We supply fittings for food, drink and pharmaceutical lines, and customers want a heavy duty sanitary pipe clamp they can open by hand for cleaning.
It goes round two flanged tube ends with a gasket between them and holds them sealed.

1. Volume: 50,000 a year. This is a middle-priced product. Cost matters, but it must outlast light clamps.
2. It fits flanges of 50.5 mm diameter with rims 2.85 mm thick, backs sloped at 20 degrees and the gasket groove on 43.5 mm. The tube is up to 38.1 mm outside. The gasket web is 2.0 mm new and 1.7 mm squeezed.
3. It still seals when wear and tolerance take 0.5 mm off the stack of flanges and gasket.
4. The joint holds 34.5 bar at room temperature and 20.7 bar at 121 °C.
5. It works without tools, in gloves, with no more than 100 N from a finger or thumb. Customers' procedures set any hand screw to 2.8 N m.
6. It goes on from the side, since the tubes are fixed. A tight clamp opens within 15 seconds, and nothing drops off while it is opened.
7. Closed, it stays within 85 mm of the tube's axis and 25 mm each side of the joint's middle. Valves and other lines stand beyond that.
8. It weighs no more than 250 g, because operators handle dozens in a shift.
9. It is washed in detergent, wiped with 70% ethanol and autoclaved at 121 °C. It must not hold pools of water. It does not touch the customer's product.
10. Repeated tightening to 2.8 N m leaves nothing bent or binding.
11. We machine, press, weld and polish stainless steel. Our suppliers offer castings, forgings, sheet pressings, wire parts, mouldings and standard fasteners.

**Design reasoning**

**1. What the pressure asks for**

Pressure can act out to the gasket groove, so 34.5 bar gives 3.45 MPa × π/4 × 43.5² = 5.1 kN trying to part the flanges. At 121 °C, 20.7 bar gives 3.1 kN. The clamp must squeeze harder than that at the low end of its tightening scatter, and survive the high end.

**2. One hinge and one swinging bolt**

Two grooved halves turn on a hinge. A bolt pinned to the lower jaw swings into a fork in the upper jaw, and a wing nut draws them together. I weighed two alternatives:

- **A bolt on each side.** For the same push on the flanges each bolt carries nearly the same tension as my single one, so the operator tightens two nuts fully. That costs time and adds pieces.
- **An over-centre latch.** It is quicker, but its travel is fixed. A stack 0.5 mm thinner moves the fork by 0.5 / tan 20° × 2.15 = 3.0 mm, so the latch would need resetting for wear. A screw takes this up with about two more turns.

**3. Getting leverage from the ring**

The hinge sits 33 mm from the tube's axis. Its 6.5 mm lug radius then ends 1.25 mm outside the flange rim, so it can hardly come closer. The bolt sits 38 mm out on the other side, where the nut's seat just clears the radius at the root of the jaw. The bolt's force is multiplied by (38 + 33) / 33 = 2.15.

The thread is 5/16-18 UNC, 7.94 mm. Tension is torque / (K × diameter):

- Greased thread, K = 0.2: 2.8 N m gives 1.76 kN. This is the strength case.
- Dry thread, K = 0.3: 1.18 kN. This is the sealing case.

**4. The groove is the wedge**

The walls lie at 20 degrees to match the flange backs, and stand 7.4 mm apart at the rim: two 2.85 mm edges plus 1.7 mm of gasket. Taking even pressure over the 145 degrees (2.53 radians) that bear in each half and friction of 0.15, the squeeze is 2.53 × 2.15 × tension / (2 sin 72.5° × tan 28.5°). That is 6.2 kN dry and 9.2 kN greased, against 5.1 kN.

- The floor is 53.6 mm in diameter, 1.55 mm clear of the rim on each side, so the flanges bear on the walls only.
- The lips open to 44.4 mm, 3.15 mm clear of the tube on each side.
- The jaws stand 4.5 mm apart on a nominal joint. Their tips meet after 3.4 degrees more, which is 33 × sin 3.4° × tan 20° = 0.7 mm off the stack.
- Near its ends the groove closes almost along its own walls, so a new gasket would jam there first. Both ends are eased, which leaves about 145 degrees bearing in each half.

**5. Halves that lap at the hinge**

Each half is 18 mm wide and 62 mm across the band, with 4.2 mm of metal behind the groove floor, a little less at the eased hinge end. On the hinge side each is cut back over half its width to clear the other's lug, with 0.3 mm between lugs. A forked hinge would halve the rivet's shear, but it needs a third leaf and a slot. With lapped lugs both halves share one body and differ only in jaw and holes.

The jaws are 10 mm thick. At the end of its 8 mm slot the lower one bends at 1.76 kN × 7 mm / (10 × 10² / 6) = 74 MPa. Away from the hinge step, the highest stress in band and jaws is estimated at 160 MPa, still to be tested. The fork has a sunk seat 1 mm deep, whose rim stops the loaded nut from sliding out.

Both halves are investment cast in duplex stainless steel CD4MCuN and solution annealed, with a yield of about 485 MPa, roughly a fifth less at 121 °C. The groove's corner at the hinge step is estimated at 310 MPa, so 304, which yields at about 205 MPa, would give there at the first tightening. Duplex costs more and is harder to machine. A forging would need draft, and its slots would still be milled. Casting leaves the rivet holes and the nut's seat to machine. Each arc is under 180 degrees, so the slide that forms the groove can leave the wax.

**6. Rivets that hold without pinching**

The hinge carries 1.76 × (2.15 − 1) = 2.0 kN in single shear. A 5.45 mm shank takes this at 2,030 / 23.3 = 87 MPa. Bending adds an estimated 185 MPa, still to be tested, against 350 MPa yield in drawn 304 wire.

A plain rivet would clamp the lugs or draw the slot shut. Each of mine has a shoulder that seats in a stepped hole in the lower half, so only the last 2.5 mm of metal is gripped and 0.4 mm stays free under the first head. With the gap between the lugs, the hinge has 0.7 mm of side play in all. The pivot pin is 5.95 mm. With the cheeks bearing 1.25 mm in from the slot, it bends at 1,760 × (10.5/4 − 7.5/8) / 20.7 = 144 MPa.

Both are cold headed. The second dome is set by orbital riveting at about 3 kN, well below the 8.2 kN at which the thinner shank yields (350 × 23.3).

**7. Bolt and nut for a gloved hand**

The bolt is headed from 304 wire with a rolled thread and a drilled ball eye. It reaches 40 mm from its pin, so the nut can start on an unsqueezed gasket.

The nut is cast 304 with wings 40 mm across and 4 mm thick. Pressed 16 mm from the axis, each wing takes 2.8 / (2 × 0.016) = 88 N, and bends at 88 N × 9 mm / (10 × 4² / 6) = 30 MPa. Wings 11 mm thick would add 2 × 150 mm² × 7 mm × 0.0079 g/mm³ = 17 g to the clamp's 244 g, which is 11 g too many. Thinning the band instead would raise the stress at the hinge step. The barrel stands higher than the bolt's end, and an 8 mm cross hole drains the bore above the thread.

**8. Making**

- **Halves:** cast, annealed, drilled or reamed, seat milled in the upper half, polished, passivated.
- **Wing nut:** cast with bore and cross hole cored, annealed, faced, drilled, tapped, polished.
- **Eyebolt:** headed, trimmed to two flats, thread rolled, eye drilled, passivated.
- **Hinge rivet and pivot pin:** headed with one dome and the tenon.
- **Bought in:** annealed castings, heading wire and food-grade anti-seize. Flanges and gasket are the customer's.

**9. Assembly**

1. Lay the lower half in the riveting nest and the upper half beside it, lugs lapped.
2. Push the hinge rivet through the upper lug into the lower, down to its shoulder. Set its tail.
3. Put the eye in the lower slot, push in the pivot pin and set its tail.
4. Grease the thread only, and run on the nut.
5. Tighten on master flanges. Check the jaw gap and the free swing.

**10. Check against the brief**

| Need | Verdict |
| --- | --- |
| 50,000 a year, middle price | Processes suit the volume; not costed, so castings must be quoted; life to be tested beside light clamps |
| Flange fit | Met: 7.4 mm groove at the rim, 20 degree walls |
| 0.5 mm off the stack | Travel met if the cast groove keeps within the 0.2 mm left over: 0.7 mm before the jaws touch; the seal to be tested |
| 34.5 bar cold, 20.7 bar at 121 °C | To be tested; squeeze worked at 6.2 kN or more against 5.1 kN |
| 100 N at 2.8 N m | Met: 88 N; grip in gloves to be tested |
| Fits from the side | Met: at 90 degrees the upper half is clear of the flanges; it opens to about 200 |
| Open in 15 s | To be tested; about 6 turns expected |
| Nothing drops off | Met: the bolt swings out after 6 turns, 6 × 1.41 = 8.5 mm, with 12 mm of thread still engaged |
| 85 mm and 25 mm room | Met: 74 mm and 20 mm, both at the wing tips |
| 250 g | Not shown: 244 g by sum leaves 6 g for casting tolerance; trial castings to be weighed, and the jaws trimmed if they are over |
| Washing, ethanol, autoclave | 304 and the duplex suit them, and the clamp stays outside the gasket, off the product. Pools: missed, as a half lying on its back holds water (53.6 − 44.4) / 2 = 4.6 mm deep in its groove. Each floor needs a drain hole, with its stress worked out; drying to be tested |
| Nothing bent or binding | To be tested; the hinge step's corner estimated at 310 MPa against a yield of 485 MPa |

Weak spots, still open:

- Grease on the nut's nose as well would raise tension to about 2.5 kN, and every stress by 40%. The hinge step's corner would reach 310 × 1.4 = 434 MPa, which the duplex bears cold but not at 121 °C, where it yields at about 485 × 0.8 = 388 MPa. That corner needs a larger radius or more metal, to be worked out before release.
- The lap between the lugs and the rivet holes can keep a film of water. If it doesn't dry in the trial, the gaps there must be widened.
- Nothing stops the nut running right off after about 15 turns. That helps washing, but it can be lost. The bolt's end needs a stop, unless the buyer, still to be asked, wants the nut removable.
- Bleach pits 304 and must be kept off. We must ask the buyer whether any detergent in use contains it.

Before release, trial clamps must be weighed, tried in gloves and tightened repeatedly, also with the nose greased.

design.py (build123d, millimetres) builds the pieces and their assembly, and ends with product, the parts list, where each made piece names the folder of its shop programs. Its other words: bodies: what moves as one, the first standing still; joins: how the copies of a body hold; joints: a tree, each at 0 in the pose drawn; after: joints that move first; holds_by: the pair that keeps a setting, or hand, or load; lifted: off the floor for this move; stops: copies that meet at the end of a range; order: each copy with the way it comes from, and how far; show: about six seconds of the product at work; set: formed after fitting; comes_out: pulls right out; yearly: how many are made in a year; spec: the ratings, loads, sizes and flows of such a product.

FILE: design.py
"""Heavy duty single-pin sanitary clamp for 1-1/2 inch tube."""

from math import acos, asin, atan2, cos, degrees, hypot, radians, sin, sqrt, tan

from build123d import *


# Groove: takes two tri-clamp 50.5 flanges (ISO 2852, ASME BPE) and their gasket
FLANGE_D, FLANGE_EDGE, FLANGE_BACK = 50.5, 2.85, 20
GASKET_WEB = 1.7  # as squeezed
LIP_D, FLOOR_D = 44.4, 53.6
FLOOR_FILLET, LIP_FILLET = 0.8, 0.8  # the flanks run straight past the flanges' rims until the jaws meet
END_FILLET, END_CHAMFER = 2, 0.8  # where the groove comes out on the step
BEAR_FROM, BEAR_TO, LEAD_IN = 23, 168, 0.8  # the arc that bears on the flanges, from the hinge's side

# Band and hinge: the tube's axis is X, the hinge lies toward -Y
BAND_D, BAND_W, EDGE_R = 62, 18, 1.5
HINGE_Y = -33
LUG_R, LUG_GAP, CHEEK_R, STEP_FILLET = 6.5, 0.3, 1.2, 1
STEP_ANGLE = 17  # where the lips end, about the tube's axis
BEVEL_Y, BEVEL_Z, BEVEL_R = -30.2, 10.3, 0.8  # the ridge between the step and its bevel

# Jaws
JAW_GAP = 4.5  # on a tight joint; it outlasts the scatter of groove, flanges and gasket
JAW_T, JAW_TIP_Y, JAW_TIP_R, JAW_ROOT_R = 10, 46, 2.5, 4
BOLT_Y, FORK_W, FORK_LEAD, SLOT_W, SLOT_END_Y, SLOT_R = 38, 8.5, 1, 8, 31, 2
SEAT_D, SEAT_DEPTH, SEAT_LEAD = 13.5, 1, 0.5

# Shoulder rivets: each is fast in a stepped hole of the lower half, and what turns on it has a wider hole
HEAD_D, HEAD_H, HEAD_RIM, RIM_R = 6.8, 2.1, 0.5, 0.2
SET_H, SET_RIM, SET_R = 2.3, 0.9, 0.6  # the dome that is set after fitting
TENON_L, PIN_PLAY, END_PLAY = 2.5, 0.05, 0.4
HINGE_HOLE, HINGE_TENON, LUG_HOLE = 5.5, 4, 5.6
PIVOT_HOLE, PIVOT_TENON, EYE_HOLE, PIVOT_HEAD_D = 6, 4.5, 6.2, 7.5

# Eyebolt
THREAD_D, PITCH = 7.94, 25.4 / 18  # 5/16-18 UNC
BOLT_L, THREAD_L, POINT, SHANK_D, EYE_D, EYE_W = 40, 30, 0.6, 6.95, 12, 7.5  # the shank rolls to class 2A

# Wing nut: the wings span as much as a standard wing nut of this thread, so that a hand gives the rated torque
NUT_H, HUB_H, HUB_D, HUB_R, BLEND_R = 36.5, 32.5, 15, 3, 1
WING_T, WING_END_H, WING_CROWN, WING_EDGE_R, WING_CORNER_R = 4, 10.5, 0.5, 1.5, 2.5
WING_SPAN, WING_ROOT_Z, SADDLE_W, SADDLE_Z = 40, 20, 25, 30.5
NOSE_D, NOSE_CHAMFER, NUT_THREAD_L, RELIEF_D = 12.5, 0.3, 18, 9
CROSS_D, CROSS_Z = 8, 21.5

BAND_R, LIP_R = BAND_D / 2, LIP_D / 2
JAW_IN, JAW_OUT = JAW_GAP / 2, JAW_GAP / 2 + JAW_T
PIVOT_Z = JAW_IN + JAW_T / 2
SEAT_Z, THREAD_Z = JAW_OUT - SEAT_DEPTH, BOLT_L - POINT
HINGE_D, PIVOT_D = HINGE_HOLE - PIN_PLAY, PIVOT_HOLE - PIN_PLAY
GRIP, BORE_DEPTH = BAND_W + END_PLAY, BAND_W - TENON_L
FLANK = degrees(acos((BAND_R - LUG_R) / -HINGE_Y))  # the way that the flat from lug to band faces


def polar(r, angle, y=0):
    """A point of the side view, at an angle up from -Y about (y, 0)."""
    return (y - r * cos(radians(angle)), r * sin(radians(angle)))


def groove_half_width(d):
    return GASKET_WEB / 2 + FLANGE_EDGE + (FLANGE_D - d) / 2 * tan(radians(FLANGE_BACK))


def half_body():
    """What both halves share: the grooved arc over +Z, its lug on +X, and the jaw."""
    root = (sqrt(BAND_R**2 - JAW_OUT**2), JAW_OUT)
    mouth = (sqrt(LIP_R**2 - JAW_IN**2), JAW_IN)
    end_y, end_z = lip_end = polar(LIP_R, STEP_ANGLE)
    throat = 180 - degrees(atan2(end_z, end_y - HINGE_Y) - acos(LUG_R / hypot(end_y - HINGE_Y, end_z)))
    with BuildPart() as half:
        with BuildSketch(Plane.YZ) as side:
            with BuildLine():
                flank = Line(polar(LUG_R, FLANK, HINGE_Y), polar(BAND_R, FLANK))
                ThreePointArc(flank @ 1, (0, BAND_R), root)
                Polyline(root, (JAW_TIP_Y, JAW_OUT), (JAW_TIP_Y, JAW_IN), mouth)
                ThreePointArc(mouth, (0, LIP_R), lip_end)
                neck = Line(lip_end, polar(LUG_R, throat, HINGE_Y))
                ThreePointArc(neck @ 1, (HINGE_Y, -LUG_R), flank @ 0)
            make_face()
            fillet(side.vertices().group_by(Axis.X)[-1], JAW_TIP_R)
            fillet(side.vertices().sort_by_distance(root)[0], JAW_ROOT_R)
        extrude(amount=BAND_W / 2, both=True)

        # Bevelled step, which clears the other half's lug
        with BuildSketch(Plane.YZ.offset(LUG_GAP / 2)) as step:
            Polygon(lip_end, (BEVEL_Y, BEVEL_Z), (BEVEL_Y, BAND_R), (-BAND_D, BAND_R), (-BAND_D, -BAND_R), (end_y, -BAND_R), align=None)
            fillet(step.vertices().sort_by_distance((BEVEL_Y, BEVEL_Z))[0], BEVEL_R)
        extrude(amount=-BAND_W, mode=Mode.SUBTRACT)
        fillet(half.faces().filter_by(Axis.X).sort_by(Axis.X)[::2].edges(), EDGE_R)
        cheek = half.faces().filter_by(Axis.X).sort_by(Axis.X)[1]
        fillet(cheek.edges().sort_by(SortBy.LENGTH)[-1], CHEEK_R)

        # V-groove with rounded floor and lips
        floor, lip = (groove_half_width(FLOOR_D), -FLOOR_D / 2), (groove_half_width(LIP_D), -LIP_R)
        with BuildSketch(Plane.XY) as groove:
            land = lip[0] + LIP_FILLET
            Polygon((0, -FLOOR_D / 2), floor, lip, (land, -LIP_R), (land, 1 - LIP_R), (0, 1 - LIP_R), align=None)
            fillet(groove.vertices().sort_by_distance(floor)[0], FLOOR_FILLET)
            fillet(groove.vertices().sort_by_distance(lip)[0], LIP_FILLET)
            mirror(about=Plane.YZ)
        revolve(axis=Axis.X, mode=Mode.SUBTRACT)

        # Lead-in: a larger groove about a sunk centre eases both ends, so that they pass an unsqueezed gasket
        centre = (0, *polar(-LEAD_IN / cos(radians(BEAR_TO - BEAR_FROM) / 2), (BEAR_FROM + BEAR_TO) / 2))
        depth = BAND_R - LIP_R
        with BuildSketch(Plane(centre)) as lead_in:
            with Locations((0, -FLOOR_D / 2 - LEAD_IN)):
                Trapezoid(2 * groove_half_width(FLOOR_D - 2 * depth), depth, 90 + FLANGE_BACK, align=(Align.CENTER, Align.MIN))
            fillet(lead_in.vertices().group_by(Axis.Y)[0], END_FILLET)
        revolve(axis=Axis(centre, (-1, 0, 0)), revolution_arc=180, mode=Mode.SUBTRACT)
        extrude(lead_in.sketch, amount=LUG_R, dir=(0, 0, -1), mode=Mode.SUBTRACT)

        # The step blends into the lug, and the groove's end on it is chamfered
        tread = half.faces().sort_by_distance((-BAND_W / 3, (end_y + BEVEL_Y) / 2, (end_z + BEVEL_Z) / 2))[0]
        floor_end = tread.vertices().group_by(Axis.X)[-1].sort_by(Axis.Z)[0]
        fillet(tread.edges().sort_by(Axis.X)[-1], STEP_FILLET)
        with BuildSketch(Plane((0, floor_end.Y, floor_end.Z), x_dir=(1, 0, 0), z_dir=-tread.normal_at()).offset(-END_CHAMFER / 2)) as end:
            Trapezoid(2 * groove_half_width(FLOOR_D - 2 * depth), depth, 90 + FLANGE_BACK, align=(Align.CENTER, Align.MIN))
            offset(amount=1.5 * END_CHAMFER, kind=Kind.INTERSECTION)
            split(bisect_by=Plane.YZ, keep=Keep.BOTTOM)
            fillet(end.vertices().group_by(Axis.Y)[0], END_FILLET)
        extrude(amount=2 * END_CHAMFER, taper=45, mode=Mode.SUBTRACT)
    return half.part


def lower_casting():
    with BuildPart() as half:
        add(half_body())
        with BuildSketch(Plane.XY.offset(JAW_IN)):  # slot for the bolt's eye
            with Locations((0, JAW_TIP_Y)):
                RectangleRounded(SLOT_W, 2 * (JAW_TIP_Y - SLOT_END_Y), SLOT_R)
        extrude(amount=JAW_T, mode=Mode.SUBTRACT)
    return half.part


def make_lower_half():
    with BuildPart() as half:
        add(lower_casting())
        with Locations(Pos(-BAND_W / 2, HINGE_Y, 0) * Rot(0, -90, 0)):  # stepped holes, on whose floors the rivets' shoulders seat
            CounterBoreHole(HINGE_TENON / 2, HINGE_HOLE / 2, BORE_DEPTH)
        with Locations(Pos(-BAND_W / 2, BOLT_Y, PIVOT_Z) * Rot(0, -90, 0)):
            CounterBoreHole(PIVOT_TENON / 2, PIVOT_HOLE / 2, BORE_DEPTH)
    return half.part


def upper_casting():
    with BuildPart() as half:
        add(half_body())
        with BuildSketch(Plane.XY.offset(JAW_IN)):  # fork, whose round end centres the bolt
            SlotCenterPoint((0, JAW_TIP_Y), (0, BOLT_Y), FORK_W)
            with Locations((0, JAW_TIP_Y - FORK_LEAD)):
                Trapezoid(FORK_W + 2 * FORK_LEAD, FORK_LEAD, 135, align=(Align.CENTER, Align.MIN))
        extrude(amount=JAW_T, mode=Mode.SUBTRACT)
    return half.part


def make_upper_half():
    with BuildPart() as half:
        add(upper_casting())
        with BuildSketch(Plane.YZ):
            with Locations((HINGE_Y, 0)):
                Circle(LUG_HOLE / 2)
        extrude(amount=BAND_W, both=True, mode=Mode.SUBTRACT)
        with Locations((0, BOLT_Y, JAW_OUT)):  # sunk seat, whose rim leads the nut in and keeps it on the fork
            Hole(SEAT_D / 2, SEAT_DEPTH)
            Cone(SEAT_D / 2, SEAT_D / 2 + 2 * SEAT_LEAD, 2 * SEAT_LEAD, mode=Mode.SUBTRACT)
    return half.part


def rivet(head_d, shank_d, tenon_d):
    """The full shank crosses every shear plane. The tenon is riveted orbitally, at about 3 kN, with the first head on the anvil:
    the shank does not swell, and only the floor of the stepped hole is clamped, between shoulder and dome."""
    r, shank, tenon, shoulder = head_d / 2, shank_d / 2, tenon_d / 2, TENON_L - GRIP
    with BuildPart() as pin:
        with BuildSketch(Plane.XZ) as section:
            with BuildLine():
                Polyline((r, HEAD_RIM), (r, 0), (shank, 0), (shank, shoulder), (tenon, shoulder), (tenon, -GRIP), (r, -GRIP), (r, -GRIP - SET_RIM))
                TangentArc((0, HEAD_H), (r, HEAD_RIM), tangent=(1, 0))
                TangentArc((0, -GRIP - SET_H), (r, -GRIP - SET_RIM), tangent=(1, 0))
                Line((0, HEAD_H), (0, -GRIP - SET_H))
            make_face()
            fillet(section.vertices().group_by(Axis.X)[-1].sort_by(Axis.Y)[:2], SET_R)
            fillet(section.vertices().group_by(Axis.X)[-1].sort_by(Axis.Y)[-2:], RIM_R)
        revolve(axis=Axis.Z)
    return pin.part


def make_hinge_rivet():
    return rivet(HEAD_D, HINGE_D, HINGE_TENON)


def make_pivot_pin():
    return rivet(PIVOT_HEAD_D, PIVOT_D, PIVOT_TENON)


def make_eyebolt():
    with BuildPart() as bolt:
        Sphere(EYE_D / 2)
        Box(EYE_W, EYE_D, EYE_D, mode=Mode.INTERSECT)
        with BuildSketch(Plane.XY):
            Circle(SHANK_D / 2)
        extrude(amount=BOLT_L)
        chamfer(bolt.faces().sort_by(Axis.Z)[-1].edges(), POINT)
        with BuildSketch(Plane.XY.offset(THREAD_Z)):
            Circle(THREAD_D / 2)
        extrude(amount=-THREAD_L)
        Cylinder(EYE_HOLE / 2, EYE_D, rotation=(0, 90, 0), mode=Mode.SUBTRACT)
    return bolt.part


def nut_casting():
    tip, end, saddle = WING_SPAN / 2 - WING_CROWN, NUT_H - WING_END_H, SADDLE_W / 2
    with BuildPart() as nut:
        with BuildSketch(Plane.YZ) as wings:
            with BuildLine():
                Line((0, WING_ROOT_Z), (tip, end))
                SagittaArc((tip, end), (tip, NUT_H), -WING_CROWN)
                Line((tip, NUT_H), (saddle, NUT_H))
                mirror(about=Plane.YZ)
                ThreePointArc((saddle, NUT_H), (0, SADDLE_Z), (-saddle, NUT_H))
            make_face()
            fillet(wings.vertices(), WING_CORNER_R)
        extrude(amount=WING_T / 2, both=True)
        fillet(nut.faces().filter_by(Axis.X).edges(), WING_EDGE_R)
        with BuildSketch(Plane.XZ) as barrel:
            Polygon((0, 0), (NOSE_D / 2, 0), (HUB_D / 2, HUB_H), (0, HUB_H), align=None)
            fillet(barrel.vertices().sort_by(Axis.X)[-1], HUB_R)
        revolve(axis=Axis.Z)
        fillet(nut.edges(Select.NEW), BLEND_R)
        with BuildSketch(Plane.XY.offset(NUT_THREAD_L)):  # relief above the thread
            Circle(RELIEF_D / 2)
        extrude(amount=NUT_H, mode=Mode.SUBTRACT)
        with BuildSketch(Plane.YZ):  # cross hole, which drains the relief from below its floor
            with Locations((0, CROSS_Z)):
                Circle(CROSS_D / 2)
        extrude(amount=HUB_D, both=True, mode=Mode.SUBTRACT)
    return nut.part


def make_wing_nut():
    with BuildPart() as nut:
        add(nut_casting())
        with BuildSketch(Plane.XY):
            Circle(THREAD_D / 2)
        extrude(amount=NUT_THREAD_L, mode=Mode.SUBTRACT)
        chamfer(nut.faces().sort_by(Axis.Z)[0].edges(), NOSE_CHAMFER)
    return nut.part


TIP_Y, TIP_IN, TIP_OUT = JAW_TIP_Y - JAW_TIP_R, JAW_IN + JAW_TIP_R, JAW_OUT - JAW_TIP_R
SHUT = 2 * degrees(atan2(TIP_IN, TIP_Y - HINGE_Y) - asin(JAW_TIP_R / hypot(TIP_IN, TIP_Y - HINGE_Y)))
LEAN = degrees(asin((BAND_R - JAW_TIP_R) / hypot(TIP_Y, TIP_OUT)) - atan2(TIP_OUT, TIP_Y))
RING = Pos(0, 0, BAND_R) * Rot(-LEAN, 0, 0)
HINGE = RING * Pos(0, HINGE_Y, 0)
UPPER = HINGE * Rot(-SHUT, 0, 0) * Pos(0, -HINGE_Y, 0)
BOLT = RING * Pos(0, BOLT_Y, -PIVOT_Z) * Rot(-SHUT, 0, 0)
NOSE_Z = (BOLT.inverse() * UPPER * Pos(0, BOLT_Y, SEAT_Z)).position.Z
NUT = BOLT * Pos(0, 0, NOSE_Z)

if __name__ == "__main__":
    assembly = Compound(children=[
        RING * Rot(0, 180, 0) * make_lower_half(),  # Lower half-1
        UPPER * make_upper_half(),  # Upper half-1
        HINGE * Pos(BAND_W / 2 + END_PLAY, 0, 0) * Rot(0, 90, 0) * make_hinge_rivet(),  # Hinge rivet-1
        BOLT * make_eyebolt(),  # Eyebolt-1
        BOLT * Pos(BAND_W / 2 + END_PLAY, 0, 0) * Rot(0, 90, 0) * make_pivot_pin(),  # Pivot pin-1
        NUT * make_wing_nut(),  # Wing nut-1
    ])

NUT_FREE, BOLT_OUT, HALF_OPEN = 9 * 360, 50, 110  # in routine work; the nut is then six turns from tight on flanges
NUT_OFF = round(360 * (BOLT_L - NOSE_Z) / PITCH)
SWING_IN, SWING_MAX, OPEN_MAX = -2.3, 207, 204  # where the pieces meet, with the nut backed off
TORQUE, SNUG = 2800, 500  # N mm: the joint's rating, and what keeps the empty clamp shut
NUT_TIGHT = round(360 * (BOLT_Y - HINGE_Y) * sin(radians(SHUT)) / PITCH)  # on flanges the nut seats three turns sooner
NUT_TOUCH = NUT_TIGHT + 4.5 * 360  # where the gasket begins to be squeezed
ON_GASKET = round(SHUT * NUT_TOUCH / NUT_TIGHT, 1)  # the upper half then stands this far open
WING = (NUT * Pos(0, WING_SPAN / 2 - 4, NUT_H - WING_END_H / 2)).position
FORK = (UPPER * Pos(0, TIP_Y, PIVOT_Z)).position
ON_NUT = {"grip": "Wing nut-1", "at": WING, "hold": "Lower half-1"}
EMPTY = {"joint": "nut", **ON_NUT, "by": [["Wing nut-1", "Eyebolt-1"], ["Wing nut-1", "Upper half-1"]], "source": "worked"}
FLANGES = {"mate": "tri-clamp 50.5", "source": "worked"}
ON_BOLT = {"joint": "swing", "grip": "Wing nut-1", "at": WING, "hold": "Lower half-1", "by": [["Eyebolt-1", "Pivot pin-1"]], "source": "worked"}
ON_FORK = {"joint": "open", "grip": "Upper half-1", "at": FORK, "hold": "Lower half-1", "by": [["Upper half-1", "Hinge rivet-1"]], "source": "worked"}
BAND = (RING * Pos(0, 0, -(FLOOR_D + BAND_D) / 4)).position
DUPLEX = {"material": "stainless steel CD4MCuN", "finish": "polished stainless steel"}  # cast, solution annealed before machining, yield 485 MPa
CAST = {"material": "stainless steel 304", "finish": "polished stainless steel"}  # CF8, solution annealed before machining
WIRE = {"material": "stainless steel 304", "finish": "stainless steel"}  # drawn heading wire, yield 350 MPa or more

product = {
    "name": "Heavy duty tri-clamp, 1-1/2 inch",
    "yearly": 50000,
    "pieces": {
        "Lower half": {"folder": "lower_half", **DUPLEX},
        "Upper half": {"folder": "upper_half", **DUPLEX},
        "Hinge rivet": {"folder": "hinge_rivet", **WIRE, "set": True},
        "Pivot pin": {"folder": "pivot_pin", **WIRE, "set": True},
        "Eyebolt": {"folder": "eyebolt", **WIRE,
                    "threads": [{"male": True, "d": THREAD_D, "pitch": PITCH, "from": [0, 0, THREAD_Z], "to": [0, 0, THREAD_Z - THREAD_L]}]},
        "Wing nut": {"folder": "wing_nut", **CAST,
                     "threads": [{"male": False, "d": THREAD_D, "pitch": PITCH, "from": [0, 0, 0], "to": [0, 0, NUT_THREAD_L]}]},
    },
    "bodies": {"lower": ["Lower half-1", "Hinge rivet-1", "Pivot pin-1"], "upper": ["Upper half-1"], "bolt": ["Eyebolt-1"], "nut": ["Wing nut-1"]},
    "joins": [["Hinge rivet-1", "Lower half-1", "stake"], ["Pivot pin-1", "Lower half-1", "stake"]],
    "joints": [
        # The seat holds the bolt only while the nut is down; backed off, it swings freely in the hand
        {"name": "swing", "type": "hinge", "on": "lower", "moves": "bolt", "at": BOLT.position, "axis": [-1, 0, 0],
         "range": [SWING_IN, SWING_MAX], "after": {"nut": NUT_FREE}, "holds_by": ["Wing nut-1", "Upper half-1"], "lifted": True},
        # The thread locks itself under load; it gets a trace of food-grade anti-seize against galling
        {"name": "nut", "type": "screw", "on": "bolt", "moves": "nut", "at": NUT.position, "axis": NUT.z_axis.direction,
         "pitch": PITCH, "range": [0, NUT_OFF], "comes_out": True, "holds_by": ["Wing nut-1", "Upper half-1"]},
        {"name": "open", "type": "hinge", "on": "lower", "moves": "upper", "at": HINGE.position, "axis": [1, 0, 0],
         "range": [0, OPEN_MAX], "after": {"nut": NUT_FREE, "swing": BOLT_OUT}, "holds_by": "hand", "lifted": True},
    ],
    "stops": [
        {"joint": "nut", "at": 0, "between": ["Wing nut-1", "Upper half-1"]},
        {"joint": "swing", "at": SWING_IN, "between": ["Eyebolt-1", "Upper half-1"]},
        {"joint": "swing", "at": SWING_MAX, "between": ["Eyebolt-1", "Lower half-1"]},
        {"joint": "open", "at": 0, "between": ["Upper half-1", "Lower half-1"]},
        {"joint": "open", "at": OPEN_MAX, "between": ["Upper half-1", "Lower half-1"]},
    ],
    "order": [
        {"put": ["Lower half-1"]},
        {"put": ["Upper half-1"], "from": [1, 0, 0], "travel": 25},
        {"put": ["Hinge rivet-1"], "from": [1, 0, 0], "travel": 25},
        {"put": ["Eyebolt-1"], "from": BOLT.y_axis.direction, "travel": 20},
        {"put": ["Pivot pin-1"], "from": [1, 0, 0], "travel": 25},
        {"put": ["Wing nut-1"], "from": NUT.z_axis.direction, "travel": 35},
    ],
    "show": [
        {"move": {"nut": NUT_FREE}, "seconds": 1.4},
        {"move": {"swing": BOLT_OUT}, "seconds": 0.6},
        {"move": {"open": HALF_OPEN}, "seconds": 1},
        {"move": {"open": 0}, "seconds": 1},
        {"move": {"swing": 0}, "seconds": 0.6},
        {"move": {"nut": 0}, "seconds": 1.4},
    ],
    "spec": {
        "grams": 244,
        "mates": [["Lower half-1", "tri-clamp 50.5"]],  # the groove of both halves goes round two such flanges
        "wetted": [], "meets": ["water", "ethanol", "autoclave"], "range_c": [-20, 121], "bar": 34.5,  # at 21 C; 20.7 bar at 121 C
        "loads": [{"joint": "nut", "newton_metres": TORQUE / 1000}],
        # The empty clamp is opened, used on flanges and a gasket, which are sold apart, and shut again
        "acts": [
            {"act": "loosen wing nut", **EMPTY, "from": 0, "to": NUT_FREE, "curve": [[0, 0.7 * SNUG], [5, 20], [NUT_FREE, 10]]},
            {"act": "swing bolt out", **ON_BOLT, "from": 0, "to": BOLT_OUT, "curve": [[0, -0.13], [25, -0.22], [BOLT_OUT, -0.28]]},
            {"act": "open clamp", **ON_FORK, "from": 0, "to": HALF_OPEN, "curve": [[0, 0.5], [60, 0.3], [HALF_OPEN, -0.1]]},
            {"act": "lay clamp on flanges", **FLANGES, "grip": "Lower half-1", "at": BAND, "by": ["weight"], "curve": [[0, 2.4], [25, 2.4]]},
            {"act": "close clamp on flanges", **FLANGES, "grip": "Upper half-1", "at": FORK, "hold": "Lower half-1", "by": ["weight", "flange backs"],
             "curve": [[HALF_OPEN, 0.1], [60, -0.3], [ON_GASKET + 1, -0.45], [ON_GASKET, 5]]},
            {"act": "tighten wing nut on flanges", **FLANGES, **ON_NUT, "by": ["gasket springback"], "source": "peak from makers' rating of 25 in lb, rise worked",
             "curve": [[NUT_FREE, 10], [NUT_TOUCH, 20], [NUT_TIGHT + 360, 1300], [NUT_TIGHT, TORQUE]]},
            {"act": "loosen wing nut on flanges", **FLANGES, **ON_NUT, "by": ["gasket springback"],
             "curve": [[NUT_TIGHT, 0.7 * TORQUE], [NUT_TIGHT + 360, 900], [NUT_TOUCH, 20], [NUT_FREE, 10]]},
            {"act": "close clamp", **ON_FORK, "from": HALF_OPEN, "to": 0, "curve": [[HALF_OPEN, 0.1], [60, -0.3], [0, -0.45]]},
            {"act": "swing bolt in", **ON_BOLT, "from": BOLT_OUT, "to": 0, "curve": [[BOLT_OUT, 0.28], [25, 0.22], [0, 0.13]]},
            {"act": "tighten wing nut", **EMPTY, "from": NUT_FREE, "to": 0, "curve": [[NUT_FREE, 10], [5, 20], [0, SNUG]]},
        ],
    },
}
